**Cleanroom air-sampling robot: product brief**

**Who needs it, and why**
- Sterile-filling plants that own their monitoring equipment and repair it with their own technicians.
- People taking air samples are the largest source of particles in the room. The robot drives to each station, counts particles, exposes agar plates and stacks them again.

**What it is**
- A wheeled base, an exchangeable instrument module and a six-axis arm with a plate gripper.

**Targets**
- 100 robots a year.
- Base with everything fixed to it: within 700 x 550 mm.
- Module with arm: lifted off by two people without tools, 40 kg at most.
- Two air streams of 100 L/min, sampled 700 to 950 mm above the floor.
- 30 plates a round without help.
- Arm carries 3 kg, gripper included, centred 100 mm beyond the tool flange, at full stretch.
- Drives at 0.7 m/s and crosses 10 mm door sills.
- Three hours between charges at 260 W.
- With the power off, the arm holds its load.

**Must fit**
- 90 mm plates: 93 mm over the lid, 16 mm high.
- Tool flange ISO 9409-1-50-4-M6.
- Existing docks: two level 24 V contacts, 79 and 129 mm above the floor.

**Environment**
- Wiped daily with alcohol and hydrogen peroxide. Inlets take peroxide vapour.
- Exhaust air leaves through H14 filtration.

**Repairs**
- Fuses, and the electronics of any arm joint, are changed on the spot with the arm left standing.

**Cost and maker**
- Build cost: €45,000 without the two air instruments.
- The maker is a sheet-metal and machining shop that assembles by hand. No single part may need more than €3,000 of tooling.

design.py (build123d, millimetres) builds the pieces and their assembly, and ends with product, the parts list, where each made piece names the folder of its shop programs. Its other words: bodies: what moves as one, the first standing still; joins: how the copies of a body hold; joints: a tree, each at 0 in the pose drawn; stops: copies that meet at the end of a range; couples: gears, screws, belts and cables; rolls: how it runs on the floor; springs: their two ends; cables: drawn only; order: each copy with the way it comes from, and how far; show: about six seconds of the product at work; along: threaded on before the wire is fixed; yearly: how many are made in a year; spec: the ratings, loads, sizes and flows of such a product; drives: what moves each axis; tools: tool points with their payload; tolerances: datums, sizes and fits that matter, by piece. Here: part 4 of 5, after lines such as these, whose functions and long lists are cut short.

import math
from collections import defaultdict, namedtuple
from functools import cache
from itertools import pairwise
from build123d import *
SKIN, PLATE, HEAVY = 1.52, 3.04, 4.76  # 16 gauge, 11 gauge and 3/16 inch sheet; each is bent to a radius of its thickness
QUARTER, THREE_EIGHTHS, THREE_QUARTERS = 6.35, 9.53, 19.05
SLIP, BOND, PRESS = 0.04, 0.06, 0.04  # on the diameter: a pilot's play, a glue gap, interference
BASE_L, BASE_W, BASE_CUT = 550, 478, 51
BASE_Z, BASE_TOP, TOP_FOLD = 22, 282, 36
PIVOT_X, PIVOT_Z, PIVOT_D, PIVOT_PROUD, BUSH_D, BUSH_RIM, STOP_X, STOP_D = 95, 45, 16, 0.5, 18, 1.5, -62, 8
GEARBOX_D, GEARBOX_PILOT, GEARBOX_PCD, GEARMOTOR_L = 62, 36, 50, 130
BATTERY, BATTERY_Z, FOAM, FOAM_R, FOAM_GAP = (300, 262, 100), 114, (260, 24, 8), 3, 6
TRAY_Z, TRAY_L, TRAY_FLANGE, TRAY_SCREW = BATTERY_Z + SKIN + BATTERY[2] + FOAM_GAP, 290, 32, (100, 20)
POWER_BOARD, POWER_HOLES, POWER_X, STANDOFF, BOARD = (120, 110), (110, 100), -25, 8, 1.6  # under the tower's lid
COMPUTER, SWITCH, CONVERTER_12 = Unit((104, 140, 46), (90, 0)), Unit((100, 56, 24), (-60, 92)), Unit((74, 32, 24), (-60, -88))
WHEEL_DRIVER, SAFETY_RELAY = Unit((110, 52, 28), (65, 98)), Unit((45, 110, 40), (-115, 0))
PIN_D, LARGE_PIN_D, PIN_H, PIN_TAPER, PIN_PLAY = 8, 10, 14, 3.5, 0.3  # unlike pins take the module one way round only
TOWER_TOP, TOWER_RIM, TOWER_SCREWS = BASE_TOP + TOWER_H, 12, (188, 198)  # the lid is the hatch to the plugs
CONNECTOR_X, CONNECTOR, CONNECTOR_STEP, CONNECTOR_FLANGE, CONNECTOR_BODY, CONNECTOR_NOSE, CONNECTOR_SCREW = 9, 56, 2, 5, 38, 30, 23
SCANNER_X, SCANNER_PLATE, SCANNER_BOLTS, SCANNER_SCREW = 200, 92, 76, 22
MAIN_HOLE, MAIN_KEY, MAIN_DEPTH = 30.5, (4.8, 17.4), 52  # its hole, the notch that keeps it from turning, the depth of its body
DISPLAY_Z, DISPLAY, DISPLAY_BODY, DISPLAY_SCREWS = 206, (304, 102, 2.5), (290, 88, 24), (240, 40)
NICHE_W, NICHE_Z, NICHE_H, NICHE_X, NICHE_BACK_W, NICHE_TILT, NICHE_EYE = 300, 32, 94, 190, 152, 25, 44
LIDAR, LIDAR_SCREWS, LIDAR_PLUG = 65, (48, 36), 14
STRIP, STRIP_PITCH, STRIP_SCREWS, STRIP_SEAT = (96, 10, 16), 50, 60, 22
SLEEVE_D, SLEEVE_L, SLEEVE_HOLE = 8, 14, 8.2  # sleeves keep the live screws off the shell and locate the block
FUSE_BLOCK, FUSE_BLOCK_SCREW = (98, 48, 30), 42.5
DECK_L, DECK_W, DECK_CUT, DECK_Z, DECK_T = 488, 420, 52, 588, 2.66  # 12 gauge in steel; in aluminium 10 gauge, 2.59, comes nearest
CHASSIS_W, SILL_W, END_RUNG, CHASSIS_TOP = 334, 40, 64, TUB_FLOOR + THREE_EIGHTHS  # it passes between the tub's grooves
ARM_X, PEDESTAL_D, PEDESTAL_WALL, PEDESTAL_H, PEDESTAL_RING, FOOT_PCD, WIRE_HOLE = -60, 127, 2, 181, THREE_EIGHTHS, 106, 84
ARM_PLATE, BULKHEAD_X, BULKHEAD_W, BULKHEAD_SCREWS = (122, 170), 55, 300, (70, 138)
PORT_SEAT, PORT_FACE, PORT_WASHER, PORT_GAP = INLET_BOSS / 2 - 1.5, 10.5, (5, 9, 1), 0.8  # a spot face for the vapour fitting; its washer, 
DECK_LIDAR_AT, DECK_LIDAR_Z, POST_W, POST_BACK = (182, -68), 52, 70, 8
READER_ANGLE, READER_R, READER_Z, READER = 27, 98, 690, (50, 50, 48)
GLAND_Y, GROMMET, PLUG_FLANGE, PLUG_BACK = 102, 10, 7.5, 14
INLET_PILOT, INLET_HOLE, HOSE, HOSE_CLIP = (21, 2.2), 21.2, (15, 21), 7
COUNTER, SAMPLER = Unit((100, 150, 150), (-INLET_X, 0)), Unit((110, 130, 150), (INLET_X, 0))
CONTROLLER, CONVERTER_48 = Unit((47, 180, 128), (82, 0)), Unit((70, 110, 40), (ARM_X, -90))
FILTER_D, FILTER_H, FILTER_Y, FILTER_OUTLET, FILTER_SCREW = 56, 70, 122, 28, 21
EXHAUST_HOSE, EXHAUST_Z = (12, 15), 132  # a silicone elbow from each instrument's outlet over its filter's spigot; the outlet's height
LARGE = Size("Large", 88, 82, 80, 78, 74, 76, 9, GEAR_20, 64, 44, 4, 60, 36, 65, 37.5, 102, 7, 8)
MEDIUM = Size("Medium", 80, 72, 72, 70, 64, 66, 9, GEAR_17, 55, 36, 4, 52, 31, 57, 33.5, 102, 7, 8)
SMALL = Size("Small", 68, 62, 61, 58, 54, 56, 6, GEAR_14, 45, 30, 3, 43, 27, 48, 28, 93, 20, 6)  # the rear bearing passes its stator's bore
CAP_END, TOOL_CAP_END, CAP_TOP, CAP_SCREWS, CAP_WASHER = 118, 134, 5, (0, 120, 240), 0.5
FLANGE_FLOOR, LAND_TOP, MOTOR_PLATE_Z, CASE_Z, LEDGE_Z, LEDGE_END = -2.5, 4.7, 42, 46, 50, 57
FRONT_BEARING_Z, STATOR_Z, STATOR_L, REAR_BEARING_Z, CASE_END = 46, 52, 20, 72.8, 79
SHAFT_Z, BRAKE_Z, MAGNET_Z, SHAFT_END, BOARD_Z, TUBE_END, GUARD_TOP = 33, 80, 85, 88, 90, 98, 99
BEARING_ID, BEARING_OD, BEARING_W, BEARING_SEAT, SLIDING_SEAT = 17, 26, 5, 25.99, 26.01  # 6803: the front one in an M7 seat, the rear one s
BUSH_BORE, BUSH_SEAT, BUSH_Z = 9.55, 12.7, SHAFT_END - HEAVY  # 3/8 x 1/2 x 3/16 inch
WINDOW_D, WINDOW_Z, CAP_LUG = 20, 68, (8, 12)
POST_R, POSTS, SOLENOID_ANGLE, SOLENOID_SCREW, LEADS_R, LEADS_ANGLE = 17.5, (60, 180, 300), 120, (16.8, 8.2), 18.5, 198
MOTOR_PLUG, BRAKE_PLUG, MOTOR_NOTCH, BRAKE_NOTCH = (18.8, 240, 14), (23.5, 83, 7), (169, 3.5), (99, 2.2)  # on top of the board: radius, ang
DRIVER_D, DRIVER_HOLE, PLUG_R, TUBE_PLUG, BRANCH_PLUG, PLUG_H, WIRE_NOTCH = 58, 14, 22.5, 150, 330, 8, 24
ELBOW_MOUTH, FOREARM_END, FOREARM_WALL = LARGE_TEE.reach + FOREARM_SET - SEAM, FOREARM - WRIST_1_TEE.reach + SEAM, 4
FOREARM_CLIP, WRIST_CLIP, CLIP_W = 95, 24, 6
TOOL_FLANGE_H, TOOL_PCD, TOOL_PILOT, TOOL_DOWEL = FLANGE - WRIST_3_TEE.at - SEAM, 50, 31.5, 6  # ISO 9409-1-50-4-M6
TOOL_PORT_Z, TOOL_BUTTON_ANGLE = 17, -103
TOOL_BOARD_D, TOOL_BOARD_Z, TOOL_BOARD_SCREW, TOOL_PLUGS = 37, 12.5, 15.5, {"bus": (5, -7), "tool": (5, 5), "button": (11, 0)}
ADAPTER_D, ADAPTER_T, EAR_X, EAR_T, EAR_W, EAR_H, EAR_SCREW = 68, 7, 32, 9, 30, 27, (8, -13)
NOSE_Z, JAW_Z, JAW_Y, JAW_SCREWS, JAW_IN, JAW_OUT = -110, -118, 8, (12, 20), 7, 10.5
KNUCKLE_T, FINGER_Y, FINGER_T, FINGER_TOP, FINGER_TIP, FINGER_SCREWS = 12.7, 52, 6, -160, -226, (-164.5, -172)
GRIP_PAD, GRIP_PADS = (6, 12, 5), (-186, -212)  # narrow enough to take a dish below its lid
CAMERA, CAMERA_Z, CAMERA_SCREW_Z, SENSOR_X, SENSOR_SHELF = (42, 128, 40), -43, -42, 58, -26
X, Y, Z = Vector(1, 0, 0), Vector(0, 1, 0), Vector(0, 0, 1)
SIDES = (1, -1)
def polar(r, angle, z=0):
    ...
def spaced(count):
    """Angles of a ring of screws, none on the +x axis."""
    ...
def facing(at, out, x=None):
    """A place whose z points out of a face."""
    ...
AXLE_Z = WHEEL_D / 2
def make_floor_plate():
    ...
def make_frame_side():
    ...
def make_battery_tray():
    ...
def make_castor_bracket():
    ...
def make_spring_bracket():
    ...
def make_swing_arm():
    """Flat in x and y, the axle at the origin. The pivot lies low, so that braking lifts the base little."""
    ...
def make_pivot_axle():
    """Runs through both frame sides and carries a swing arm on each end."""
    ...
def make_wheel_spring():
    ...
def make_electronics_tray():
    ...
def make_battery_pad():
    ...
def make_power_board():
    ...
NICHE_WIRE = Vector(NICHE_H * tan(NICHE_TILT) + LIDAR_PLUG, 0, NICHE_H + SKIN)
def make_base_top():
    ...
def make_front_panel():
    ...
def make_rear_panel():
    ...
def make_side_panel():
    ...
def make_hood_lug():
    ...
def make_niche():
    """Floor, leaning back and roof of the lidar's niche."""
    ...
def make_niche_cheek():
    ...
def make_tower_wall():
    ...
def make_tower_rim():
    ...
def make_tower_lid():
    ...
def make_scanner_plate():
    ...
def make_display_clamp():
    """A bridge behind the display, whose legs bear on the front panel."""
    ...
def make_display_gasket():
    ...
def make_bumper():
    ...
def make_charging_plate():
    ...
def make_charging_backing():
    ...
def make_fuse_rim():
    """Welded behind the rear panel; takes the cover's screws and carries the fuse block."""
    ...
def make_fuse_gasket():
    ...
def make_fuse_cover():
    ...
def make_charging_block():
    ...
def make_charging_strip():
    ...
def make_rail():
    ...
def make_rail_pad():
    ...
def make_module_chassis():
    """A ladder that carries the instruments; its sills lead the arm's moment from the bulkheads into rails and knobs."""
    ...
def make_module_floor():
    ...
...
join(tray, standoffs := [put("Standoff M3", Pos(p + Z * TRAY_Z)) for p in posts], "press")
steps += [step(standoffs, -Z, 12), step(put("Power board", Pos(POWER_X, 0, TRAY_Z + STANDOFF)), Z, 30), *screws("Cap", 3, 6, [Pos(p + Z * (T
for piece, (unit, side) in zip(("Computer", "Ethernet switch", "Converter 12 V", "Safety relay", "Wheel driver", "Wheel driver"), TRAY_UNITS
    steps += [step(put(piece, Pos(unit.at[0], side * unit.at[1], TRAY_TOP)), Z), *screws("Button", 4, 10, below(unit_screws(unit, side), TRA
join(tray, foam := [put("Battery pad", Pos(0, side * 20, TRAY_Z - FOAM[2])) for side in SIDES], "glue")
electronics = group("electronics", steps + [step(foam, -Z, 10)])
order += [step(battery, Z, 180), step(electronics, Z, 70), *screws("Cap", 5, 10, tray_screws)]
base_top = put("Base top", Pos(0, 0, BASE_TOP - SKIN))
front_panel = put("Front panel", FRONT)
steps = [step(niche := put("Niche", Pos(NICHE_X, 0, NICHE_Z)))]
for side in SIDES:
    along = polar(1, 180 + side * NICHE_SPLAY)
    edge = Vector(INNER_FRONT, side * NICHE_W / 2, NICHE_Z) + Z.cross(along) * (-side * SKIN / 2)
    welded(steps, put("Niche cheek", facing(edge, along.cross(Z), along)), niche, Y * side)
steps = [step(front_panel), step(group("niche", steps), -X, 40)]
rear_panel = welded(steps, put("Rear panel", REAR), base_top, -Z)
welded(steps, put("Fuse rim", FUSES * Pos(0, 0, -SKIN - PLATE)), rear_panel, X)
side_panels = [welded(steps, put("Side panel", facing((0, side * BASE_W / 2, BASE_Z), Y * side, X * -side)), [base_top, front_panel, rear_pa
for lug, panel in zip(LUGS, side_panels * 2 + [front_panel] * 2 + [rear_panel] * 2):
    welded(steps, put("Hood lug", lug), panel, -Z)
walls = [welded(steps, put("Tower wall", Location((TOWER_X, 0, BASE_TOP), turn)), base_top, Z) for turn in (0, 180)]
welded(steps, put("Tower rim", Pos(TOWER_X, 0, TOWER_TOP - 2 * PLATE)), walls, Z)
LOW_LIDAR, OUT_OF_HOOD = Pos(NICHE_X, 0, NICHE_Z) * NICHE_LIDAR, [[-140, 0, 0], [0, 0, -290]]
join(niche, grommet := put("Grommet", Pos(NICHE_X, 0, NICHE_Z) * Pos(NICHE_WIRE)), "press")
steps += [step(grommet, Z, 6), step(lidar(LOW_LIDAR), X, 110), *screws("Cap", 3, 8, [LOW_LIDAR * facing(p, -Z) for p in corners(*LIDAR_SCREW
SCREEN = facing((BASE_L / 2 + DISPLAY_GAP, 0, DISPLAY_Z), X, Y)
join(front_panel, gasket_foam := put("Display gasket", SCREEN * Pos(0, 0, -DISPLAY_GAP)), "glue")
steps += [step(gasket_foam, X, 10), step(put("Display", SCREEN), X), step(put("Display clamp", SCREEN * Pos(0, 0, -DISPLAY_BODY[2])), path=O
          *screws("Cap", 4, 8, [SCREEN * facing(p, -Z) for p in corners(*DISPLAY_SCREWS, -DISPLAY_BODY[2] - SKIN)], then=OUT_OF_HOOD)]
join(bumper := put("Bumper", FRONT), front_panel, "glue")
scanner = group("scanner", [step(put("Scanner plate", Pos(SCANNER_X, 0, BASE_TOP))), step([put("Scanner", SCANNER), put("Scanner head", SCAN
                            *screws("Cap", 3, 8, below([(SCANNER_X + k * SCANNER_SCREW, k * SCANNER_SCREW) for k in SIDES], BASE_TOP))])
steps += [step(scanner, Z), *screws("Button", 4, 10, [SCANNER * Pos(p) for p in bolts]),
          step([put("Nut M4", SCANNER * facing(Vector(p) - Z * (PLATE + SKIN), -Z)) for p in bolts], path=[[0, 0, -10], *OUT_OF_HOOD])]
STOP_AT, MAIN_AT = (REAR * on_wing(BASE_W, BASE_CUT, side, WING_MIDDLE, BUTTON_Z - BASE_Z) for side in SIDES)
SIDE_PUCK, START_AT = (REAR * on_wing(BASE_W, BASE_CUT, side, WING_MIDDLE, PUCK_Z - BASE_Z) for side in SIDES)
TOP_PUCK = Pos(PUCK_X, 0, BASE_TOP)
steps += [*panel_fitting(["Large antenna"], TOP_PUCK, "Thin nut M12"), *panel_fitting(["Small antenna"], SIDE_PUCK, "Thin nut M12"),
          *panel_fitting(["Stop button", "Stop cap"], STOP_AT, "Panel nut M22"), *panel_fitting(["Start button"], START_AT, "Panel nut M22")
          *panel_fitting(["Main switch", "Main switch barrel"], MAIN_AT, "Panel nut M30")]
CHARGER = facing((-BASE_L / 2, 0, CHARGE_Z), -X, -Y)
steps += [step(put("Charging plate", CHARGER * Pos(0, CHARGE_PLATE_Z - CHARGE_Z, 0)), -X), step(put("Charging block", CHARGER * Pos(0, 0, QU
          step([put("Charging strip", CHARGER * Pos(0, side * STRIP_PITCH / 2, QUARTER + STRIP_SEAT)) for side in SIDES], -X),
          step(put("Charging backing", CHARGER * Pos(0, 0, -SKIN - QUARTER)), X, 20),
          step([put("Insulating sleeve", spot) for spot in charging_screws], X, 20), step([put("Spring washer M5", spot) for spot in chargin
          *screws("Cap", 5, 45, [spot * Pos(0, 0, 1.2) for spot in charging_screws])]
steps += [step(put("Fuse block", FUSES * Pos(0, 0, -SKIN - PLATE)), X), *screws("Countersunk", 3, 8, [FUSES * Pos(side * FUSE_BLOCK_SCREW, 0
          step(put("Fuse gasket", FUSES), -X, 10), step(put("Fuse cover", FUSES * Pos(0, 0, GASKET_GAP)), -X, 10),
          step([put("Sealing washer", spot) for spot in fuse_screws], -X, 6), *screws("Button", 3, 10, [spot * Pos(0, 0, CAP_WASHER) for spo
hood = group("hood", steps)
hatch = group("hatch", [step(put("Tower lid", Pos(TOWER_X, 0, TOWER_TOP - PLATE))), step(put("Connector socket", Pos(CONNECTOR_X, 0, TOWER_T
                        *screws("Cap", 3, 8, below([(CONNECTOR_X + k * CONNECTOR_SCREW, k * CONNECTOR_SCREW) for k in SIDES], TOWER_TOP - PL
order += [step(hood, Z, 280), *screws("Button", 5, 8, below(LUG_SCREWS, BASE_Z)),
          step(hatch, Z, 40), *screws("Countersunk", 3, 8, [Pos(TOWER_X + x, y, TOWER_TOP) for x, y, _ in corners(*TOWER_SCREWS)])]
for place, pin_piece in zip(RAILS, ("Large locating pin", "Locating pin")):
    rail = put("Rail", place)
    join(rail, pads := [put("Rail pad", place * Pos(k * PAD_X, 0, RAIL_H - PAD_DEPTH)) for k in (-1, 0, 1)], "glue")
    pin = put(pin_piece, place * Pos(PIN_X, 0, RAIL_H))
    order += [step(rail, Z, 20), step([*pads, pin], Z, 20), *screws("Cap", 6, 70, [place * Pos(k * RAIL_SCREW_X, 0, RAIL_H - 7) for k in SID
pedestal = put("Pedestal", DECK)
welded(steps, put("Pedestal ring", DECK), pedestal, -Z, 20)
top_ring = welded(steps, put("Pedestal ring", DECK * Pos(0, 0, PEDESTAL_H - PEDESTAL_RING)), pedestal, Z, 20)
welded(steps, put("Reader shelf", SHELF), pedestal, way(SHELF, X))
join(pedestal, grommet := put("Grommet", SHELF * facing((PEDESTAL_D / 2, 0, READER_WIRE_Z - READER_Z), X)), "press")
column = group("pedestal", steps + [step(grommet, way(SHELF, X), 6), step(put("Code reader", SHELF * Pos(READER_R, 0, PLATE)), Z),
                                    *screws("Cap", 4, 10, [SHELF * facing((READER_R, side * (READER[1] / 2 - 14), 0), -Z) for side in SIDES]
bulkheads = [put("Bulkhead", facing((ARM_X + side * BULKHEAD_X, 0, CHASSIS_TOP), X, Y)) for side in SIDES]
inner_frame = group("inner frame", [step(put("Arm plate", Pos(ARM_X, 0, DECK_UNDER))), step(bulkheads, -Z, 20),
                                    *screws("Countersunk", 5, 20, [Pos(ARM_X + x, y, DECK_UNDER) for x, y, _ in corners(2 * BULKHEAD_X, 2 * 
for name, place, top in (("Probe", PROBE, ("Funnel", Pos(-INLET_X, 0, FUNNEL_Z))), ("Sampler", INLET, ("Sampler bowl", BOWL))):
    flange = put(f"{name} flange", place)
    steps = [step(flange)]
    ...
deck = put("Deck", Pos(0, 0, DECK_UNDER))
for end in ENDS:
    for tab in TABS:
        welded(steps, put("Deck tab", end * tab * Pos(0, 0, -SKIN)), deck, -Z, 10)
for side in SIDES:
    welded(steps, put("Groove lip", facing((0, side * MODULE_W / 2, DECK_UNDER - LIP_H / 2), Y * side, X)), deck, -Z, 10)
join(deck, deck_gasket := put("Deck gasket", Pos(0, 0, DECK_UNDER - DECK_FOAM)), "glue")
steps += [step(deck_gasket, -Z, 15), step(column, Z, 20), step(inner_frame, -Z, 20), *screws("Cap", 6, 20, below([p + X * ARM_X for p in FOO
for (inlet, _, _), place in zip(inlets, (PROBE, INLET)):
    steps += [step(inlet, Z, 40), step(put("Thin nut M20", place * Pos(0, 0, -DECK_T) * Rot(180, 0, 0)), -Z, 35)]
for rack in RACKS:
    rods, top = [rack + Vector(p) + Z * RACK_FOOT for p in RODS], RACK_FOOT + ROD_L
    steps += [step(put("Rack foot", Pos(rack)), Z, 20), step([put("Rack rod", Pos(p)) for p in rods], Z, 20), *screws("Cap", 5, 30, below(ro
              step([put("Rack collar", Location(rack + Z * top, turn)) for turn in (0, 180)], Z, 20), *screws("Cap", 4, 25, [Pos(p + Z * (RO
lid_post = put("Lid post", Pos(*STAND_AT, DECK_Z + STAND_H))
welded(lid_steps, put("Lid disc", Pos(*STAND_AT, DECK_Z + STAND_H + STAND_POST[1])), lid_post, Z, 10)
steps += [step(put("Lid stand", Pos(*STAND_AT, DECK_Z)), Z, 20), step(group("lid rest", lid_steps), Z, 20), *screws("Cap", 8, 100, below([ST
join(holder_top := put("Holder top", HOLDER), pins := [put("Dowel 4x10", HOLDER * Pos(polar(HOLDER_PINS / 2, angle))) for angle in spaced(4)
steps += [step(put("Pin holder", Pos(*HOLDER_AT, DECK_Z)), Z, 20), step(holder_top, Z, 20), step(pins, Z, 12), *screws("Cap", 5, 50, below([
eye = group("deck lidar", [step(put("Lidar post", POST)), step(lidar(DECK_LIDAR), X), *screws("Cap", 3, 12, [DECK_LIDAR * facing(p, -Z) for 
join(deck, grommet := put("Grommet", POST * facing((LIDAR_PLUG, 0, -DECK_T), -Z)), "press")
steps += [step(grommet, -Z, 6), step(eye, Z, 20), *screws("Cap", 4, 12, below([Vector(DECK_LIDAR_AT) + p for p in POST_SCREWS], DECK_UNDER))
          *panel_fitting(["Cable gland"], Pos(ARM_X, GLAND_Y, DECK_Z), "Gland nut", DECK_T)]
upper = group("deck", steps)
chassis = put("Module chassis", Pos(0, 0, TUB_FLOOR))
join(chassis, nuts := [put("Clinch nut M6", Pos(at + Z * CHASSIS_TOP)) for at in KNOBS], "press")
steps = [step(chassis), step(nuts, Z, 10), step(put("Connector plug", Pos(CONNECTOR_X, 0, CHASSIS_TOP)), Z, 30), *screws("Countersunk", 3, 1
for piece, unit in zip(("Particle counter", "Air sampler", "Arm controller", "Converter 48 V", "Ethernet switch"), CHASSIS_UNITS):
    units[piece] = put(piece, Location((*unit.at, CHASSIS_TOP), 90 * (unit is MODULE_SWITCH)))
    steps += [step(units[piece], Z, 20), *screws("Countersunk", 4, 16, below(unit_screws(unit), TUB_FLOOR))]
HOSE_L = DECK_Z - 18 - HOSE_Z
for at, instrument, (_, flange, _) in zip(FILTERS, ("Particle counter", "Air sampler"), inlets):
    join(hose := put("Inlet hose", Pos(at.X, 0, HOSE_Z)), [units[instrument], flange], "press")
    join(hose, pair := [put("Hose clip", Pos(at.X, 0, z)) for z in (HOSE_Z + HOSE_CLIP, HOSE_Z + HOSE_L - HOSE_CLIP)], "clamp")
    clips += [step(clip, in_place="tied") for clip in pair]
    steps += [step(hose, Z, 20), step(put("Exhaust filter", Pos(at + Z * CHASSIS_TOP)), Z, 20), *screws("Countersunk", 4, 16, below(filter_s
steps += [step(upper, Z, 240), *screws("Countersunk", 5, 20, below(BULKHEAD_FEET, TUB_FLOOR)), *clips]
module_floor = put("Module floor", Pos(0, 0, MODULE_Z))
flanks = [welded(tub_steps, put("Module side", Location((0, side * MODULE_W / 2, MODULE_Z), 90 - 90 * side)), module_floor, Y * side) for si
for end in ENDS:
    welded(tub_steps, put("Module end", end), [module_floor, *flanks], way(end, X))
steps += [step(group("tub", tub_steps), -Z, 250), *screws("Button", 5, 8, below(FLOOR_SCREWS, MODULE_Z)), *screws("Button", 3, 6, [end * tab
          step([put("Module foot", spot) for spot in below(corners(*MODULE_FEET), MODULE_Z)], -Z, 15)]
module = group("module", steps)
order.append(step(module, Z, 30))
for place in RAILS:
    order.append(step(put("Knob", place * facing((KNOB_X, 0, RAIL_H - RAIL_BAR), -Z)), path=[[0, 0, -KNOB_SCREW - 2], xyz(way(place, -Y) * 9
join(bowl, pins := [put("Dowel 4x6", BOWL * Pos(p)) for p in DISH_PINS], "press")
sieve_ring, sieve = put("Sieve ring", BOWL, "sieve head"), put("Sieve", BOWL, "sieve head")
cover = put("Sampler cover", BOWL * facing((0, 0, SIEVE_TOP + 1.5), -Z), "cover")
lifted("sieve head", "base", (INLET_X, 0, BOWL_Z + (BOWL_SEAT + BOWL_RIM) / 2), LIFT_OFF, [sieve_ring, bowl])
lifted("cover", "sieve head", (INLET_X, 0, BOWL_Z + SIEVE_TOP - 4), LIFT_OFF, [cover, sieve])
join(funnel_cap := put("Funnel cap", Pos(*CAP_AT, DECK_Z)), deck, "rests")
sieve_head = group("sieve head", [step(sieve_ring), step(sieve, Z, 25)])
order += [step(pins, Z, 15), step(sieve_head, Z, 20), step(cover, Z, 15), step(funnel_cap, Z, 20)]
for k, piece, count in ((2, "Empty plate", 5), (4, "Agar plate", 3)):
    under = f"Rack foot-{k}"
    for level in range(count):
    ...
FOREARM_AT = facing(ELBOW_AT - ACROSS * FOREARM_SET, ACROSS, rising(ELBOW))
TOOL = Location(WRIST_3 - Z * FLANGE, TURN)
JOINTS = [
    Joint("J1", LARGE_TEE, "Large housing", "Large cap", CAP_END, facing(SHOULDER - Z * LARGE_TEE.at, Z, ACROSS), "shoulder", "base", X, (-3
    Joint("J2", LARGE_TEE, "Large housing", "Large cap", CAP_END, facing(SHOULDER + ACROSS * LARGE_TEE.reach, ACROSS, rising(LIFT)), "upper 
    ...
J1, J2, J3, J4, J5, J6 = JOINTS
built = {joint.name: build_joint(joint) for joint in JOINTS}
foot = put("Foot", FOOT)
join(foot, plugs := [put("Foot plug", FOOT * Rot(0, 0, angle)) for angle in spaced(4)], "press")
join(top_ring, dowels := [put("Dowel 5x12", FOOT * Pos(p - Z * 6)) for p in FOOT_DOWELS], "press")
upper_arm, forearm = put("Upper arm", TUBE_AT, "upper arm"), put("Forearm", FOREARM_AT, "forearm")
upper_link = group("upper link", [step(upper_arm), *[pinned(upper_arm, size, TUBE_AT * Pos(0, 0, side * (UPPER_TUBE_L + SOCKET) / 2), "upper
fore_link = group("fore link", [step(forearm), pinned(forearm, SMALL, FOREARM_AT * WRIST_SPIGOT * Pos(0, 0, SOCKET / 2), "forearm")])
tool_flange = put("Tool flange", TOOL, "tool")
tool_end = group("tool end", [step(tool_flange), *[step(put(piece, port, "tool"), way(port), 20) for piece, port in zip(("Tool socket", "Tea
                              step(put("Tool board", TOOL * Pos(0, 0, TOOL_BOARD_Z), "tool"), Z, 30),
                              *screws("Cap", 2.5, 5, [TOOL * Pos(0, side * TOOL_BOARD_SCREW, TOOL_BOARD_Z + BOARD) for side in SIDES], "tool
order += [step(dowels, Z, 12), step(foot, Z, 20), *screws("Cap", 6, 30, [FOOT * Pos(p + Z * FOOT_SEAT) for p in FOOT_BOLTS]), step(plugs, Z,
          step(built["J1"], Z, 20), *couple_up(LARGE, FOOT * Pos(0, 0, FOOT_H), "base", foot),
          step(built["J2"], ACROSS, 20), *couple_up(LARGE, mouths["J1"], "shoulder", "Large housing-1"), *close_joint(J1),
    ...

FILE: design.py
FOREARM_EYE = FOREARM_AT * facing((FOREARM_CLIP, 0, 0), X, Vector(0, -1, 0.25))
WRIST_EYE = facing((J6.place * Pos(0, 0, WRIST_CLIP)).position, Z, polar(1, 35))
for piece, place, body, host in (("Forearm clip", FOREARM_EYE, "forearm", forearm), ("Wrist clip", WRIST_EYE, "wrist 2", "Wrist 3 housing-1")):
    join(clip := put(piece, place, body), host, "clamp")
    order.append(step(clip, in_place="tied"))

# ---------------------------------------------------------------- tool
join(tool_flange, dowel := put("Dowel 6x12", TOOL * Pos(0, TOOL_PCD / 2, -5), "tool"), "press")
order += [step(dowel, -Z, 12), step(put("Tool adapter", TOOL, "tool"), -Z, 15),
          *screws("Countersunk", 6, 16, [TOOL * facing(polar(TOOL_PCD / 2, angle, -ADAPTER_T), -Z) for angle in spaced(4)], "tool")]
gripper = [put("Gripper", TOOL, "tool"), put("Gripper nose", TOOL, "tool")]
HANDS = {"left jaw": TOOL, "right jaw": TOOL * Rot(0, 0, 180)}
PAD_SET = (KNUCKLE_T - GRIP_PAD[0]) / 2  # the pads lie along the edge that is lowest when the gripper is level
jaws = [put("Gripper jaw", place, body) for body, place in HANDS.items()]
CAMERA_PLATE = TOOL * facing((-EAR_X - EAR_T, 0, 0), X, Y)
wrist_camera = group("camera", [step(put("Camera plate", CAMERA_PLATE, "tool")), step(put("Camera", TOOL * Pos(-EAR_X - EAR_T - PLATE - CAMERA[0] / 2, 0, CAMERA_Z), "tool"), way(TOOL, -X), 20),
                                *screws("Countersunk", 3, 8, [CAMERA_PLATE * Pos(k * EAR_SCREW[0], CAMERA_SCREW_Z, 0) for k in SIDES], "tool")])
SENSOR = TOOL * Pos(SENSOR_X, 0, SENSOR_SHELF)
order += [step(gripper + jaws, -Z, 30), step(wrist_camera, way(TOOL, -X), 20), step(put("Sensor bracket", TOOL, "tool"), way(TOOL, X), 20),
          *screws("Cap", 4, 20, [TOOL * place for side in SIDES for place in ear_screws(side, EAR_X + EAR_T + PLATE)], "tool"),
          step([put("Distance sensor", SENSOR, "tool"), put("Sensor plug", SENSOR, "tool")], Z, 45)]
for side, (body, place) in zip(SIDES, HANDS.items()):
    finger = put("Finger", place, body)
    join(finger, pads := [put("Grip pad", place * facing((side * PAD_SET, FINGER_Y, z), -Y, X), body) for z in GRIP_PADS], "glue")
    join(knuckle := put("Knuckle", place, body), dowels := [put("Dowel 2x6", place * Pos(p - Z * 3), body) for p in jaw_dowels()], "press")
    hand = group(body, [step(knuckle), step(dowels, Z, 8), step(finger, way(place, Y), 10),
                        *screws("Countersunk", 3, 10, [place * facing((0, FINGER_Y - 4, z), -Y) for z in FINGER_SCREWS], body), step(pads, way(place, -Y), 10)])
    order += [step(hand, -Z, 15), *screws("Cap", 3, 16, [place * facing((0, y, JAW_Z - 10), -Z) for y in JAW_SCREWS], body)]
    joints.append({"name": body, "type": "slide", "on": "tool", "moves": body, "at": xyz((place * Pos(0, JAW_Y + 5, -103)).position), "axis": xyz(way(place, Y)), "range": [-JAW_IN, JAW_OUT]})
stops += [{"joint": body, "at": at, "between": [jaw, gripper[1]]} for body, jaw in zip(HANDS, jaws) for at in (-JAW_IN, JAW_OUT)]
couples.append({"follows": "right jaw", "drive": "left jaw", "ratio": 1, "between": jaws[::-1], "unit": True})
drives.append({"joint": "left jaw", "by": [gripper[1], jaws[0]], "rated": 50, "peak": 50, "speed": 25, "brake": True})

# ================================================================ cables
# Supply rails
#   Battery     24 V, 40 Ah, fused at 40 A. Behind that fuse the main switch, worked by a key from outside, cuts it off from every rail and from the charger.
#               The start button wakes its protection board; held down, it has the computer shut down and put that board to sleep over CAN, as a low battery does.
#               Charged at 8 A through the rear strips, their fuse, and a diode on the power board.
#               The fuses of battery, charger and always-on rail sit in the block behind the rear panel's cover.
#   Always on   24 V, fused at 10 A: computer with its display, safety relay, 12 V converter, counter (60 W), sampler (17 W).
#   Sensors     12 V, 5 A from that converter to the Ethernet switches of base and module, whose ports feed the three lidars, the reader and the wrist's devices.
#   Stop        The stop button's two contacts go to the safety relay, which tells the computer at once and, 0.5 s later, when the drives have run down, opens K1 by one output and K2 and K3 by the other.
#               It latches; only the start button resets it, and only while the mirror contacts of K1, K2 and K3 show that all three have opened.
#   Switched    24 V behind relays K1 and K2 in series. K1 and K3 charge the rail through 6.8 ohm while the converter is off; the idle wheel drivers' 0.2 A leaves it at 94%.
#               At 90% the computer closes K2, opens K3 and only then enables the converter, by a lead through the module's connector; if that takes over 0.5 s it opens K3 again.
#               Wheel drivers (10 A, on CAN): each feeds its motor, encoder and power-off brake, and slows its wheel with 5 N m at most. Module connector (30 A): 48 V converter.
#   Arm         48 V, 12.5 A from that converter through the arm controller, which paces the six axes to stay within it; with CAN, from driver board to driver board.
#               Each board feeds its stator's three phases and its brake solenoid, measures the phase currents, reads its two encoder rings and stores the joint's whole turns.
#               A lead is two loose cores of 1.5 mm2 and a CAN pair on a keyed plug 5.6 across corners: one by one they pass wire tube and motor.
#               Plus ends in 2 mm pins and minus in 3 mm sockets, so that neither fits the other's contact on a board. Motor and brake have keyed plugs; the brake's socket is too small for a CAN plug.
#   Tool        24 V, 1 A from the tool board, with CAN, through the tool socket to the gripper, whose brake holds its load without current; the teach button works one of its inputs.
#   Outer cable 12 V and data from the module's switch to wrist camera and distance sensor.
cables = []


def cable(d, *points, finish="black rubber"):
    cables.append({"d": d, "finish": finish, "through": [[body, xyz(Vector(at)), xyz(Vector(heading).normalized())] for body, at, heading in points]})


def run(body, place, *points):
    return [(body, (place * Pos(Vector(at))).position, way(place, Vector(heading))) for at, heading in points]


def back(points):
    return [(body, at, -heading) for body, at, heading in reversed(points)]


def fixed(d, *points, **words):
    cable(d, *run("base", Location(), *points), **words)


PLUG_TOP, HARNESS = BOARD_Z + BOARD + PLUG_H, 4


def by_tube(joint):
    """From a driver board's plug over the wire tube's end and out through the output flange."""
    plug = polar(PLUG_R, TUBE_PLUG, PLUG_TOP)
    return (run(joint.link, joint.place, (plug, Z), (polar(PLUG_R / 2, TUBE_PLUG, PLUG_TOP + 10.5), polar(-1, TUBE_PLUG)), ((0, 0, GUARD_TOP - 1), -Z))
            + run(joint.output, joint.place, ((0, 0, FLANGE_FLOOR), -Z)))


def by_branch(joint):
    """From a driver board's other plug down beside the motor and out through the housing's window."""
    size, window = joint.tee.size, max(joint.tee.at, WINDOW_Z)
    beside = (size.case + size.room) / 4
    plug, gap = polar(PLUG_R, BRANCH_PLUG, PLUG_TOP), polar(beside, WIRE_NOTCH - 5 * (size is not SMALL), BOARD_Z + 3)
    return run(joint.link, joint.place, (plug, Z), ((plug + gap) / 2 + Z * 14, gap - plug + Z * 4), (gap, -Z),
               (polar(beside, 8, window + 8), (0.1, -0.4, -1)), ((size.d / 2 + 5, 0, window - 3), (1, -0.2, -0.3)))


ORANGE = dict(finish="orange rubber")
CONTROLLER_BACK = CONTROLLER.at[0] - CONTROLLER.size[0] / 2
cable(HARNESS, *run("base", Location(), ((CONTROLLER_BACK, 0, 472), -X), ((-20, 0, 482), (-1, 0, 0.4)), ((ARM_X, 0, 540), Z)), *back(by_tube(J1)), **ORANGE)
cable(HARNESS, *by_branch(J1)[:-1], *back(by_tube(J2)), **ORANGE)
cable(HARNESS, *by_branch(J2), *back(by_branch(J3)), **ORANGE)
cable(HARNESS, *by_tube(J3), *run("forearm", FOREARM_AT, ((12, 0, 18), (1, 0, -1)), ((60, 0, 0), X), ((FOREARM_END - 30, 0, -6), (1, 0, -0.15))), *back(by_branch(J4)), **ORANGE)
cable(HARNESS, *by_tube(J4), *back(by_branch(J5)[:-1]), **ORANGE)
cable(HARNESS, *by_tube(J5), *back(by_branch(J6)[:-1]), **ORANGE)
tool_plug, PORT_BACK = {name: Vector(*at, TOOL_BOARD_Z + BOARD + 6) for name, at in TOOL_PLUGS.items()}, SMALL.d / 2 - 14.5
cable(3, *by_tube(J6), *run("tool", TOOL, (tool_plug["bus"], -Z)), **ORANGE)
cable(2, *run("tool", TOOL, (tool_plug["tool"], Z), ((-2, 5, 27.5), -X), ((-10, -3, 27), -Y), ((-2, -11, 26), (1, 0, -0.1)), ((PORT_BACK, 0, TOOL_PORT_Z + 2), (1, 0.3, -0.3))), **ORANGE)
cable(1.5, *run("tool", TOOL, (tool_plug["button"], Z), ((8, 6, 26), (-0.5, 1, 0)), ((-2, 9, 25), (-1, -0.3, 0)), ((-6, -2, 23), (0, -1, -0.2)),
                (polar(PORT_BACK, TOOL_BUTTON_ANGLE, TOOL_PORT_Z + 2), polar(1, TOOL_BUTTON_ANGLE, -0.5))))


def to_top(plug, notch, rise, shift=Vector()):
    """Up through a notch in the driver board's rim and down onto a plug, in a loop long enough to hold the plug."""
    (r, angle, height), (at, radius) = plug, notch
    gap, end = polar(DRIVER_D / 2 - radius / 2, at, BOARD_Z + BOARD) + shift, polar(r, angle, BOARD_Z + BOARD + height) + shift
    across = end - gap - Z * height
    return (gap, Z), (end - across * 0.4 + Z * rise, across), (end, -Z)


# Three loose cores to each motor, a flat twin to each brake
for joint in JOINTS:
    for core in (polar(0.85, angle) for angle in spaced(3)):
        cable(1.4, *run(joint.link, joint.place, *[(polar(LEADS_R, LEADS_ANGLE, z) + core, Z) for z in (STATOR_Z + STATOR_L, CASE_END)], *to_top(MOTOR_PLUG, MOTOR_NOTCH, 6.5, core)), finish="blue rubber")
    cable(1, *run(joint.link, joint.place, (polar(22, SOLENOID_ANGLE - 13, CASE_END + 5), polar(1, SOLENOID_ANGLE - 80)), *to_top(BRAKE_PLUG, BRAKE_NOTCH, 4)), finish="red rubber")

# Outside the arm; a loop behind the wrist lets it wind a whole turn round the tool. While it is fitted, the controller keeps J1 and J5 within half a turn each way
PLUG_AT = Vector(CONNECTOR_X, 0, CHASSIS_TOP + PLUG_BACK)


def port(dx, y):
    """A socket on top of the module's switch."""
    return Vector(ARM_X + dx, y, CHASSIS_TOP + SWITCH.size[2]), Z


cable(6, *run("base", Location(), port(0, GLAND_Y), ((ARM_X, GLAND_Y, 550), Z), ((ARM_X, GLAND_Y, 612), Z), ((-70, 76, 780), (0, -0.2, 1))),
      *run("shoulder", Location(), ((-74, 57, 950), Z), ((-78, 30, 988), (-0.2, -1, 0.2)), ((-84, -28, 985), (-0.1, -1, -0.3)), ((-86, -53, 948), (0, -0.3, -1))),
      *run("upper arm", Location(), ((-110, -76, 918), (-1, -0.7, 0)), ((-147, -105, 943), (-0.8, -0.6, 1)), ((-169, -125, 995), (-0.1, -0.2, 1)), ((-162, -125, 1040), (0.5, 0.5, 1))),
      *run("forearm", FOREARM_EYE, ((38, 0, -20), Z), ((38, 0, 8), Z)), *run("forearm", FOREARM_AT, ((135, -34, -18), (1, 0.3, -1)), ((175, -14, -62), (1, 0.3, -0.7)), ((228, -4, -80), X)),
      *run("wrist 2", Location(), ((-10, 92, 1228), (1, -0.3, 0.2)), ((52, 60, 1258), (1, -0.5, 1.1)), ((100, 46, 1283), X), ((148, 29, 1235), (0.15, -0.15, -1))),
      *run("wrist 2", WRIST_EYE, ((39.5, 0, 8), -Z), ((39.5, 0, -8), -Z)),
      *run("wrist 2", TOOL, ((26, 58, 20), (-0.3, 1, -0.3)), ((18, 125, 10), (0, 1, -0.3)), ((12, 165, -42), -Z)),
      *run("tool", TOOL, ((4, 128, -88), -Y), ((-14, 104, -56), (-0.6, 0.1, 1)), ((-44, 106, -38), -X), ((-65, CAMERA[1] / 2 + 14, CAMERA_Z), -Y), ((-65, CAMERA[1] / 2 - 0.6, CAMERA_Z), -Y)))
cable(4, *run("tool", TOOL, ((SENSOR_X - 10.4, 6, SENSOR_SHELF + 62), polar(1, 150)), ((36, 22, 20), (-0.3, 0.7, -1)), ((14, 46, -10), (-1, 0.6, -0.5)), ((-38, 74, -36), (-1, 0.4, -0.3)),
                 ((-63, CAMERA[1] / 2 + 12, CAMERA_Z), -X)))
cable(4, *run("tool", TOOL, ((47, 4, TOOL_PORT_Z), Y), ((47, 24, 2), -Z), ((34, 46, -22), (-1, 0.3, -0.6)), ((0, 33, -32), -Y)))

# In the base: terminals of the power board, as (x, y) from its middle
TERMINALS = {"battery": (-53, 0), "fuses": (-53, -18), "main switch": (-30, 21), "charger": (-53, -33), "always on": (-53, 33), "stop": (-36, 49), "start": (-18, 49), "battery data": (-4, 49), "enable": (26, 49),
             "module": (53, 0), "left driver": (53, 33), "right driver": (53, -33)}
RED = dict(finish="red rubber")


def terminal(name, heading=Z, shift=0):
    return Vector(POWER_X + TERMINALS[name][0], TERMINALS[name][1] + shift, TRAY_Z + STANDOFF + BOARD + 12), heading


def top_of(unit, dx=0, dy=0, side=1):
    return Vector(unit.at[0] + dx, side * unit.at[1] + dy, TRAY_TOP + unit.size[2])


def inside(place, depth):
    return (place * Pos(0, 0, -depth)).position, -way(place)


def to_socket(side, z, dx, dy):
    """A loop in the tower, long enough to lift its lid and lay it aside."""
    return ((-78, side * 58, z), (-0.3, side, 0)), ((-40, side * 84, z), X), ((-4, side * 46, z - 4), (0.2, -side, -0.2)), ((CONNECTOR_X + dx, dy, TOWER_TOP - 25), Z)


COMPUTER_BACK = COMPUTER.at[0] - COMPUTER.size[0] / 2
RELAY_END, RELAY_PORT_Z, YELLOW, DATA = SAFETY_RELAY.size[1] / 2, TRAY_TOP + 22, dict(finish="yellow rubber"), dict(finish="grey rubber")
for side, colour in zip(SIDES, ("red rubber", "black rubber")):
    fixed(5, ((-BATTERY[0] / 2, 4 * side, 190), -X), ((-172, 4 * side, 225), Z), ((-140, 4 * side, 272), X), ((-104, 4 * side, 272), X), terminal("battery", -Z, 4 * side), finish=colour)
    fixed(4, (inside(CHARGER * Pos(STRIP_SCREWS / 2, side * STRIP_PITCH / 2), SKIN + QUARTER + 6)), ((-190 + 8 * side, -30, 200), Z), ((-146, 2.5 * side - 33, 272), X),
          ((-104, 2.5 * side - 33, 272), X), terminal("charger", -Z, 2.5 * side), finish=colour)
    fixed(5, inside(MAIN_AT * Pos(6 * side, 0), MAIN_DEPTH), ((-186 + 4 * side, 128, 200), (0.3, -1, 0.9)), ((-170 + 4 * side, 72, 254), (0.5, -1, 0.6)), ((-136, 30 + 5 * side, 272), (1, -0.3, 0)), ((-88, 21 + 5.5 * side, 274), X),
          terminal("main switch", -Z, 5.5 * side), **RED)
for side, hand in zip(SIDES, ("left", "right")):
    fixed(5, terminal(f"{hand} driver"), ((27, side * 58, 274), Y * side), (top_of(WHEEL_DRIVER, -39, -side * 14, side), -Z), **RED)
    cable(7, *run("base", Location(), ((120, side * 98, 240), X), ((166, side * 96, 200), -Z), ((166, side * 80, 130), -Z), ((130, side * 56, 98), (-1, -0.4 * side, 0)), ((PIVOT_X, side * 40, 92), (-1, -0.4 * side, -0.2))),
          *run(f"{hand} swing arm", Location(), ((GEARBOX_D / 2 - 3, side * 26, AXLE_Z), -X)), **ORANGE)
    fixed(3, ((52, side * COMPUTER.size[1] / 2, 264), Y * side), (top_of(WHEEL_DRIVER, -13, -side * 12, side), -Z), **DATA)
for d, shift in ((5, 6.5), (5, 0), (4, -6)):  # to the battery's fuse and back; four thin cores for the other two
    lane = TERMINALS["fuses"][1] + shift
    fixed(d, ((SKIN + PLATE + FUSE_BLOCK[2] - BASE_L / 2, lane, 190), X), ((-172, lane, 240), Z), ((-140, lane, 272), X), ((-104, lane, 272), X), terminal("fuses", -Z, shift), **RED)
fixed(8, terminal("module"), ((0, -14, 286), (-1, -0.2, 0.1)), ((-50, -22, 294), (-1, -0.3, 0.2)), *to_socket(-1, 298, 6, -8), **RED)
fixed(4, terminal("always on"), *to_socket(1, 296, 6, 8), **RED)
fixed(4, terminal("always on", Z, -2), ((-48, 28, 282), X), ((26, 24, 286), X), (top_of(COMPUTER, -42, 24), -Z), **RED)
fixed(3, terminal("always on", Z, 3), ((-70, 10, 284), -Y), ((-70, -56, 280), -Y), (top_of(CONVERTER_12, -10), -Z), **RED)
fixed(3, (top_of(CONVERTER_12, -30), Z), ((-90, -50, 284), Y), ((-90, 52, 284), Y), (top_of(SWITCH, -30, -8), -Z), **RED)
fixed(3, (top_of(CONVERTER_12, -20, 8), Z), ((-92, -74, 296), Z), *to_socket(-1, 316, -8, -4)[1:], **RED)
fixed(4, inside(STOP_AT, 42), ((-182, -130, 200), (0.3, 1, 0.8)), ((-146, -84, RELAY_PORT_Z), (1, 0.5, 0)), ((SAFETY_RELAY.at[0] + 10, -RELAY_END, RELAY_PORT_Z), Y), **YELLOW)
fixed(3, inside(START_AT, 34), ((-190, 140, 240), (0.6, -1, 0.3)), ((-146, 80, RELAY_PORT_Z + 10), (1, -0.3, 0)), ((SAFETY_RELAY.at[0] + 10, RELAY_END, RELAY_PORT_Z + 10), (0.3, -1, 0)), **YELLOW)
fixed(3, inside(START_AT, 34), ((-194, 136, 248), (0.6, -1, 0.5)), ((-146, 76, 268), (1, -0.4, 0.1)), ((-80, 64, 274), X), terminal("start", -Z))
fixed(3, ((-BATTERY[0] / 2, 58, 190), -X), ((-170, 58, 225), Z), ((-140, 60, 268), X), ((-60, 58, 278), X), terminal("battery data", -Z), **DATA)
fixed(4, (top_of(SAFETY_RELAY, 12, 48), Z), ((-82, 48, 286), X), terminal("stop", -Z), **YELLOW)
fixed(3, (top_of(SAFETY_RELAY, 12, 18), Z), ((-76, 16, 290), X), ((26, 12, 290), X), (top_of(COMPUTER, -42, 12), -Z), **YELLOW)
fixed(3, terminal("enable"), ((24, 46, 286), X), (top_of(COMPUTER, -42, 44), -Z), **YELLOW)
fixed(3, (top_of(COMPUTER, -42, -48), Z), ((20, -30, 306), (-1, 0.3, 0.2)), ((-50, -26, 306), (-1, -0.3, 0)), *to_socket(-1, 307, -8, -10), **YELLOW)
fixed(3, inside(TOP_PUCK, 14), ((-184, -40, 250), (0.5, -1, 0.1)), ((-140, -61, 262), X), ((COMPUTER_BACK, -61, 256), X))
fixed(3, inside(SIDE_PUCK, 14), ((-185, -125, 245), (1, 1.5, 0.3)), ((-135, -66, 262), X), ((COMPUTER_BACK, -66, 256), X))
fixed(4, (top_of(SWITCH, 40, -18), Z), ((12, 66, 286), X), (top_of(COMPUTER, -42, 60), -Z), **DATA)
fixed(4, (top_of(SWITCH, -18, -16), Z), ((-90, 72, 294), Z), *to_socket(1, 316, -8, 8)[1:], **DATA)
LOW_PLUG = LOW_LIDAR * Pos(0, 43.2, LIDAR_PLUG)

fixed(4, (top_of(COMPUTER, -42, -62), Z), ((40, -80, 288), (-0.2, -1, -0.1)), ((58, -98, 271), (1, -0.1, -0.4)), ((150, -84, 262), (1, 0.4, -0.2)), ((205, -24, 226), (0.8, 0.8, -0.6)),
      (inside(SCREEN, DISPLAY_BODY[2])[0], X), **DATA)
for k, end in enumerate(([((SCANNER_X - 12, 20, 258), (0.4, -1, 0)), ((SCANNER_X, 0, BASE_TOP + PLATE), Z)],
                         [((205, 30, 220), (0.3, -0.4, -1)), (Vector(NICHE_X, 0, NICHE_Z + 2) + NICHE_WIRE, -Z), (LOW_PLUG.position, -way(LOW_LIDAR, Y))])):
    fixed(4, (top_of(SWITCH, 24 - 16 * k, -16), Z), ((-10, 82 + 6 * k, 272), (1, 0.2, 0)), ((140, 92 + 6 * k, 270), (1, -0.4, -0.1)), *end, **DATA)

# In the module
CONVERTER_TOP = CHASSIS_TOP + CONVERTER_48.size[2]
fixed(8, (PLUG_AT + Vector(-6, -8), Z), ((-22, -22, 407), (-1, -0.6, 0.3)), ((ARM_X, -45, 434), (-0.5, -1, 0)), ((ARM_X, -75, CONVERTER_TOP), -Z), **RED)
fixed(3, (PLUG_AT + Vector(4, -10), Z), ((-14, -32, 412), (-1, -0.8, 0.3)), ((ARM_X + 24, -55, CONVERTER_TOP), -Z), **YELLOW)
fixed(6, ((ARM_X + 20, -100, CONVERTER_TOP), Z), ((-15, -65, 471), (1, 0.3, 0)), ((CONTROLLER_BACK, -60, 471), X), **RED)
fixed(5, (PLUG_AT + Vector(-6, 8), Z), ((-22, 24, 407), (-1, 0.8, 0.1)), (port(16, 55)[0], -Z), **DATA)
fixed(4, port(16, 72), ((ARM_X + BULKHEAD_X, 62, 454), X), ((CONTROLLER_BACK, 60, 454), X), **DATA)
fixed(4, port(-16, 72), ((COUNTER.at[0] + COUNTER.size[0] / 2, 56, 459), -X), **DATA)
fixed(4, port(16, 110), ((ARM_X + BULKHEAD_X, 88, 449), X), ((85, 104, 459), X), ((135, SAMPLER.size[1] / 2, 459), -Y), **DATA)
fixed(5, (PLUG_AT + Vector(-8, 0), Z), ((-30, 0, 401), -X), ((COUNTER.at[0] + COUNTER.size[0] / 2, 0, 401), -X), **RED)
fixed(5, (PLUG_AT + Vector(8, 8), Z), ((35, 70, 409), (0.3, 1, 0)), ((90, 108, 409), X), ((150, SAMPLER.size[1] / 2, 409), -Y), **RED)
LIDAR_WIRE = Vector(DECK_LIDAR_AT) + X * LIDAR_PLUG
fixed(5, port(16, 90), ((ARM_X + BULKHEAD_X, 40, 506), (1, -0.8, 0.4)), ((140, -68, 540), X), (LIDAR_WIRE + Z * 575, Z), (LIDAR_WIRE + Z * (DECK_Z + DECK_LIDAR_Z - 43.2), Z), **DATA)
cable(4, *run("base", Location(), port(-6, 55), ((ARM_X, 20, 520), (0, -0.2, 1)), ((ARM_X + 6, 12, 620), Z)),
      *run("base", Location((ARM_X, 0, READER_WIRE_Z), READER_ANGLE), ((50, 0, 0), X), ((READER_R - READER[0] / 2, 0, 0), X)), **DATA)
for unit in (COUNTER, SAMPLER):
    fixed(EXHAUST_HOSE[1], ((unit.at[0], unit.size[1] / 2, CHASSIS_TOP + EXHAUST_Z), Y), ((unit.at[0], FILTER_Y, CHASSIS_TOP + FILTER_H + 14), -Z), finish="white rubber")  # exhaust hose


def copies(piece, shape):
    return [place * shape for place in places[piece]]


if __name__ == "__main__":
    assembly = Compound(children=[
        *copies("Floor plate", make_floor_plate()),  # Floor plate
        *copies("Frame side", make_frame_side()),  # Frame side
        *copies("Clinch nut M6", make_clinch_nut(6)),  # Clinch nut M6
        *copies("Pivot axle", make_pivot_axle()),  # Pivot axle
        *copies("Battery tray", make_battery_tray()),  # Battery tray
        *copies("Castor bracket", make_castor_bracket()),  # Castor bracket
        *copies("Spring bracket", make_spring_bracket()),  # Spring bracket
        *copies("Castor plate", make_castor_plate()),  # Castor plate
        *copies("Castor fork", make_castor_fork()),  # Castor fork
        *copies("Castor wheel", make_castor_wheel()),  # Castor wheel
        *copies("Swing arm", make_swing_arm()),  # Swing arm
        *copies("Pivot bush", make_round([(PIVOT_D / 2, -BUSH_RIM), (12, -BUSH_RIM), (12, 0), (BUSH_D / 2 + 0.01, 0), (BUSH_D / 2 + 0.01, THREE_QUARTERS), (PIVOT_D / 2, THREE_QUARTERS)])),  # Pivot bush
        *copies("Dowel 8x24", make_dowel(8, 24)),  # Dowel 8x24
        *copies("Gearmotor", make_gearmotor()),  # Gearmotor
        *copies("Gearmotor shaft", make_gearmotor_shaft()),  # Gearmotor shaft
        *copies("Wheel spring", make_wheel_spring()),  # Wheel spring
        *copies("Wheel hub", make_wheel_hub()),  # Wheel hub
        *copies("Tyre", make_tyre()),  # Tyre
        *copies("Large washer", make_ring(6.6, 22, 0, 2)),  # Large washer
        *copies("Battery", make_battery()),  # Battery
        *copies("Electronics tray", make_electronics_tray()),  # Electronics tray
        *copies("Clinch nut M5", make_clinch_nut(5)),  # Clinch nut M5
        *copies("Standoff M3", make_ring(3, 4.2, 0, STANDOFF)),  # Standoff M3
        *copies("Power board", make_power_board()),  # Power board
        *copies("Computer", make_unit(COMPUTER, fins=12)),  # Computer
        *copies("Ethernet switch", make_unit(SWITCH)),  # Ethernet switch
        *copies("Converter 12 V", make_unit(CONVERTER_12, fins=7)),  # Converter 12 V
        *copies("Safety relay", make_unit(SAFETY_RELAY)),  # Safety relay
        *copies("Wheel driver", make_unit(WHEEL_DRIVER, fins=9)),  # Wheel driver
        *copies("Battery pad", make_battery_pad()),  # Battery pad
        *copies("Base top", make_base_top()),  # Base top
        *copies("Front panel", make_front_panel()),  # Front panel
        *copies("Niche", make_niche()),  # Niche
        *copies("Niche cheek", make_niche_cheek()),  # Niche cheek
        *copies("Rear panel", make_rear_panel()),  # Rear panel
        *copies("Side panel", make_side_panel()),  # Side panel
        *copies("Hood lug", make_hood_lug()),  # Hood lug
        *copies("Tower wall", make_tower_wall()),  # Tower wall
        *copies("Tower rim", make_tower_rim()),  # Tower rim
        *copies("Tower lid", make_tower_lid()),  # Tower lid
        *copies("Connector socket", make_connector_socket()),  # Connector socket
        *copies("Grommet", make_round([(3.2, -3), (GROMMET / 2 + 0.15, -3), (GROMMET / 2 + 0.15, 0), (7, 0), (7, 1.5, 0.5), (3.2, 1.5)])),  # Grommet
        *copies("Lidar", make_lidar()),  # Lidar
        *copies("Lidar dome", make_lidar_dome()),  # Lidar dome
        *copies("Lidar plug", make_lidar_plug()),  # Lidar plug
        *copies("Display gasket", make_display_gasket()),  # Display gasket
        *copies("Display", make_display()),  # Display
        *copies("Display clamp", make_display_clamp()),  # Display clamp
        *copies("Bumper", make_bumper()),  # Bumper
        *copies("Scanner plate", make_scanner_plate()),  # Scanner plate
        *copies("Scanner", make_scanner()),  # Scanner
        *copies("Scanner head", make_scanner_head()),  # Scanner head
        *copies("Nut M4", make_nut(4, 7, 3.2)),  # Nut M4
        *copies("Large antenna", make_antenna(76, 20)),  # Large antenna
        *copies("Thin nut M12", make_nut(12, 18, 6)),  # Thin nut M12
        *copies("Small antenna", make_antenna(48, 15)),  # Small antenna
        *copies("Stop button", make_stop_button()),  # Stop button
        *copies("Stop cap", make_stop_cap()),  # Stop cap
        *copies("Panel nut M22", make_nut(22, 27, 4)),  # Panel nut M22
        *copies("Start button", make_start_button()),  # Start button
        *copies("Main switch", make_main_switch()),  # Main switch
        *copies("Main switch barrel", make_main_barrel()),  # Main switch barrel
        *copies("Panel nut M30", make_nut(30, 36, 4)),  # Panel nut M30
        *copies("Charging plate", make_charging_plate()),  # Charging plate
        *copies("Charging block", make_charging_block()),  # Charging block
        *copies("Charging strip", make_charging_strip()),  # Charging strip
        *copies("Charging backing", make_charging_backing()),  # Charging backing
        *copies("Fuse rim", make_fuse_rim()),  # Fuse rim
        *copies("Fuse block", make_fuse_block()),  # Fuse block
        *copies("Fuse gasket", make_fuse_gasket()),  # Fuse gasket
        *copies("Fuse cover", make_fuse_cover()),  # Fuse cover
        *copies("Insulating sleeve", make_ring(5.3, SLEEVE_D, -SLEEVE_L, 0)),  # Insulating sleeve
        *copies("Spring washer M5", make_ring(5.3, 11, 0, 1.2)),  # Spring washer M5
        *copies("Rail", make_rail()),  # Rail
        *copies("Rail pad", make_rail_pad()),  # Rail pad
        *copies("Locating pin", make_locating_pin(PIN_D)),  # Locating pin
        *copies("Large locating pin", make_locating_pin(LARGE_PIN_D)),  # Large locating pin
        *copies("Pedestal", make_pedestal()),  # Pedestal
        *copies("Pedestal ring", make_pedestal_ring()),  # Pedestal ring
        *copies("Reader shelf", make_reader_shelf()),  # Reader shelf
        *copies("Code reader", make_reader()),  # Code reader
        *copies("Bulkhead", make_bulkhead()),  # Bulkhead
        *copies("Arm plate", make_arm_plate()),  # Arm plate
        *copies("Probe flange", make_probe_flange()),  # Probe flange
        *copies("Probe stem", make_probe_stem()),  # Probe stem
        *copies("Funnel", make_funnel()),  # Funnel
        *copies("Vapour fitting", make_round([(0, -5), (2.5, -5), (2.5, 0), (5, 0), (5, 16, 1), (2, 16), (2, 8), (0, 8)])),  # Vapour fitting
        *copies("Port washer", make_ring(*PORT_WASHER[:2], 0, PORT_WASHER[2])),  # Port washer
        *copies("Sampler flange", make_sampler_flange()),  # Sampler flange
        *copies("Sampler stem", make_sampler_stem()),  # Sampler stem
        *copies("Sampler bowl", make_sampler_bowl()),  # Sampler bowl
        *copies("Deck", make_deck()),  # Deck
        *copies("Deck tab", make_deck_tab()),  # Deck tab
        *copies("Groove lip", make_groove_lip()),  # Groove lip
        *copies("Deck gasket", make_deck_gasket()),  # Deck gasket
        *copies("Thin nut M20", make_nut(20, 30, 10)),  # Thin nut M20
        *copies("Rack foot", make_rack_foot()),  # Rack foot
        *copies("Rack rod", make_rack_rod()),  # Rack rod
        *copies("Rack collar", make_rack_collar()),  # Rack collar
        *copies("Lid post", make_lid_post()),  # Lid post
        *copies("Lid disc", make_lid_disc()),  # Lid disc
        *copies("Lid stand", make_lid_stand()),  # Lid stand
        *copies("Holder top", make_holder_top()),  # Holder top
        *copies("Dowel 4x10", make_dowel(4, 10)),  # Dowel 4x10
        *copies("Pin holder", make_pin_holder()),  # Pin holder
        *copies("Lidar post", make_lidar_post()),  # Lidar post
        *copies("Cable gland", make_round([(3.3, -8), (6, -8), (6, 0), (8.5, 0), (8.5, 4), (6.5, 4), (6.5, 6), (8, 6), (8, 19, 2.5), (3.3, 19)])),  # Cable gland
        *copies("Gland nut", make_nut(12, 15, 3)),  # Gland nut
        *copies("Module chassis", make_module_chassis()),  # Module chassis
        *copies("Module floor", make_module_floor()),  # Module floor
        *copies("Module side", make_module_side()),  # Module side
        *copies("Module end", make_module_end()),  # Module end
        *copies("Module foot", make_module_foot()),  # Module foot
        *copies("Connector plug", make_connector_plug()),  # Connector plug
        *copies("Particle counter", make_unit(COUNTER, inlet=True)),  # Particle counter
        *copies("Air sampler", make_unit(SAMPLER, inlet=True)),  # Air sampler
        *copies("Arm controller", make_unit(CONTROLLER, fins=4)),  # Arm controller
        *copies("Converter 48 V", make_unit(CONVERTER_48, fins=7)),  # Converter 48 V
        *copies("Inlet hose", make_ring(*HOSE, 0, HOSE_L)),  # Inlet hose
        *copies("Hose clip", make_ring(HOSE[1] - 0.4, HOSE[1] + 2.6, -HOSE_CLIP / 2, HOSE_CLIP / 2)),  # Hose clip
        *copies("Exhaust filter", make_filter()),  # Exhaust filter
        *copies("Knob", make_knob()),  # Knob
        *copies("Dowel 4x6", make_dowel(4, 6)),  # Dowel 4x6
        *copies("Sieve ring", make_sieve_ring()),  # Sieve ring
        *copies("Sieve", make_sieve()),  # Sieve
        *copies("Sampler cover", make_sampler_cover()),  # Sampler cover
        *copies("Funnel cap", make_funnel_cap()),  # Funnel cap
        *copies("Empty plate", make_plate(0)),  # Empty plate
        *copies("Agar plate", make_plate(6)),  # Agar plate
        *copies("Large motor case", make_large_motor_case()),  # Large motor case
        *copies("Large stator", make_stator(LARGE)),  # Large stator
        *copies("Large motor plate", make_large_motor_plate()),  # Large motor plate
        *copies("Rotor shaft", make_rotor_shaft()),  # Rotor shaft
        *copies("Large rotor", make_rotor(LARGE)),  # Large rotor
        *copies("Large wave generator", make_wave_generator(LARGE)),  # Large wave generator
        *copies("Bearing outer ring", make_ring(20.3, BEARING_OD, 0, BEARING_W)),  # Bearing outer ring
        *copies("Bearing inner ring", make_ring(BEARING_ID, 19.9, 0, BEARING_W)),  # Bearing inner ring
        *copies("Wave washer", make_wave_washer()),  # Wave washer
        *copies("Rotor seal", make_lip_seal(BEARING_ID, 24, 4)),  # Rotor seal
        *copies("Tube bush", make_ring(BUSH_BORE, BUSH_SEAT + PRESS, BUSH_Z, SHAFT_END)),  # Tube bush
        *copies("Large circular spline", make_circular_spline(LARGE)),  # Large circular spline
        *copies("Large flexspline", make_flexspline(LARGE)),  # Large flexspline
        *copies("Large outer race", make_outer_race(LARGE)),  # Large outer race
        *copies("Large inner race", make_inner_race(LARGE)),  # Large inner race
        *copies("Large output flange", make_large_output_flange()),  # Large output flange
        *copies("Wire tube", make_wire_tube()),  # Wire tube
        *copies("Large output seal", make_lip_seal(LARGE.land, LARGE.bore, 4)),  # Large output seal
        *copies("Tolerance ring", make_tolerance_ring()),  # Tolerance ring
        *copies("Medium tolerance ring", make_tolerance_ring()),  # Medium tolerance ring
        *copies("Small tolerance ring", make_tolerance_ring()),  # Small tolerance ring
        *copies("Brake wheel", make_brake_wheel()),  # Brake wheel
        *copies("Motor encoder ring", make_motor_encoder_ring()),  # Motor encoder ring
        *copies("Joint encoder ring", make_joint_encoder_ring()),  # Joint encoder ring
        *copies("Brake solenoid", make_solenoid()),  # Brake solenoid
        *copies("Brake pin", make_brake_pin()),  # Brake pin
        *copies("Large housing", make_large_housing()),  # Large housing
        *copies("Dowel 3x8", make_dowel(3, 8)),  # Dowel 3x8
        *copies("Dowel 3x30", make_dowel(3, 30)),  # Dowel 3x30
        *copies("Board spacer", make_ring(2.7, 5, 0, BOARD_Z - CASE_END)),  # Board spacer
        *copies("Driver board", make_driver_board()),  # Driver board
        *copies("Flexible plate", make_flexible_plate()),  # Flexible plate
        *copies("Large gasket", make_large_gasket()),  # Large gasket
        *copies("Large cap", make_large_cap()),  # Large cap
        *copies("Sealing washer", make_ring(3, 5.5, 0, CAP_WASHER)),  # Sealing washer

        *copies("Medium motor case", make_medium_motor_case()),  # Medium motor case
        *copies("Medium stator", make_stator(MEDIUM)),  # Medium stator
        *copies("Medium motor plate", make_medium_motor_plate()),  # Medium motor plate
        *copies("Medium rotor", make_rotor(MEDIUM)),  # Medium rotor
        *copies("Medium wave generator", make_wave_generator(MEDIUM)),  # Medium wave generator
        *copies("Medium circular spline", make_circular_spline(MEDIUM)),  # Medium circular spline
        *copies("Medium flexspline", make_flexspline(MEDIUM)),  # Medium flexspline
        *copies("Medium outer race", make_outer_race(MEDIUM)),  # Medium outer race
        *copies("Medium inner race", make_inner_race(MEDIUM)),  # Medium inner race
        *copies("Medium output flange", make_medium_output_flange()),  # Medium output flange
        *copies("Medium output seal", make_lip_seal(MEDIUM.land, MEDIUM.bore, 4)),  # Medium output seal
        *copies("Elbow housing", make_elbow_housing()),  # Elbow housing
        *copies("Medium gasket", make_medium_gasket()),  # Medium gasket
        *copies("Elbow cap", make_elbow_cap()),  # Elbow cap
        *copies("Small motor case", make_small_motor_case()),  # Small motor case
        *copies("Small stator", make_stator(SMALL)),  # Small stator
        *copies("Small motor plate", make_small_motor_plate()),  # Small motor plate
        *copies("Small rotor", make_rotor(SMALL)),  # Small rotor
        *copies("Small wave generator", make_wave_generator(SMALL)),  # Small wave generator
        *copies("Small circular spline", make_circular_spline(SMALL)),  # Small circular spline
        *copies("Small flexspline", make_flexspline(SMALL)),  # Small flexspline
        *copies("Small outer race", make_outer_race(SMALL)),  # Small outer race
        *copies("Small inner race", make_inner_race(SMALL)),  # Small inner race
        *copies("Small output flange", make_small_output_flange()),  # Small output flange
        *copies("Small output seal", make_lip_seal(SMALL.land, SMALL.bore, 4)),  # Small output seal
        *copies("Wrist 1 housing", make_wrist_1_housing()),  # Wrist 1 housing
        *copies("Small gasket", make_small_gasket()),  # Small gasket
        *copies("Wrist cap", make_wrist_cap()),  # Wrist cap
        *copies("Wrist 2 housing", make_wrist_2_housing()),  # Wrist 2 housing
        *copies("Wrist 3 housing", make_wrist_3_housing()),  # Wrist 3 housing
        *copies("Tool cap", make_tool_cap()),  # Tool cap
        *copies("Foot", make_foot()),  # Foot
        *copies("Foot plug", make_foot_plug()),  # Foot plug
        *copies("Dowel 5x12", make_dowel(5, 12)),  # Dowel 5x12
        *copies("Upper arm", make_upper_arm()),  # Upper arm
        *copies("Forearm", make_forearm()),  # Forearm
        *copies("Tool flange", make_tool_flange()),  # Tool flange
        *copies("Tool board", make_tool_board()),  # Tool board
        *copies("Large band", make_large_band()),  # Large band
        *copies("Medium band", make_medium_band()),  # Medium band
        *copies("Small band", make_small_band()),  # Small band
        *copies("Forearm clip", make_clip(64)),  # Forearm clip
        *copies("Wrist clip", make_clip(SMALL.d)),  # Wrist clip
        *copies("Tool socket", make_round([(0, -14), (4, -14), (4, 0), (5, 0), (5, 14, 1.5), (0, 14)])),  # Tool socket
        *copies("Teach button", make_round([(0, -14), (4, -14), (4, 0), (6.5, 0), (6.5, 1.5, 0.6), (4, 1.5), (4, 1), (0, 1)])),  # Teach button
        *copies("Dowel 6x12", make_dowel(6, 12)),  # Dowel 6x12
        *copies("Tool adapter", make_tool_adapter()),  # Tool adapter
        *copies("Gripper", make_gripper()),  # Gripper
        *copies("Gripper nose", make_gripper_nose()),  # Gripper nose
        *copies("Gripper jaw", make_gripper_jaw()),  # Gripper jaw
        *copies("Camera plate", make_camera_plate()),  # Camera plate
        *copies("Camera", make_camera()),  # Camera
        *copies("Sensor bracket", make_sensor_bracket()),  # Sensor bracket
        *copies("Distance sensor", make_round([(0, -39), (9, -39, 0.5), (9, 0), (10.5, 0), (10.5, 6), (9.5, 6), (9.5, 40, 1.5), (6, 40), (6, 50), (0, 50)])),  # Distance sensor
        *copies("Sensor plug", make_sensor_plug()),  # Sensor plug
        *copies("Finger", make_finger()),  # Finger
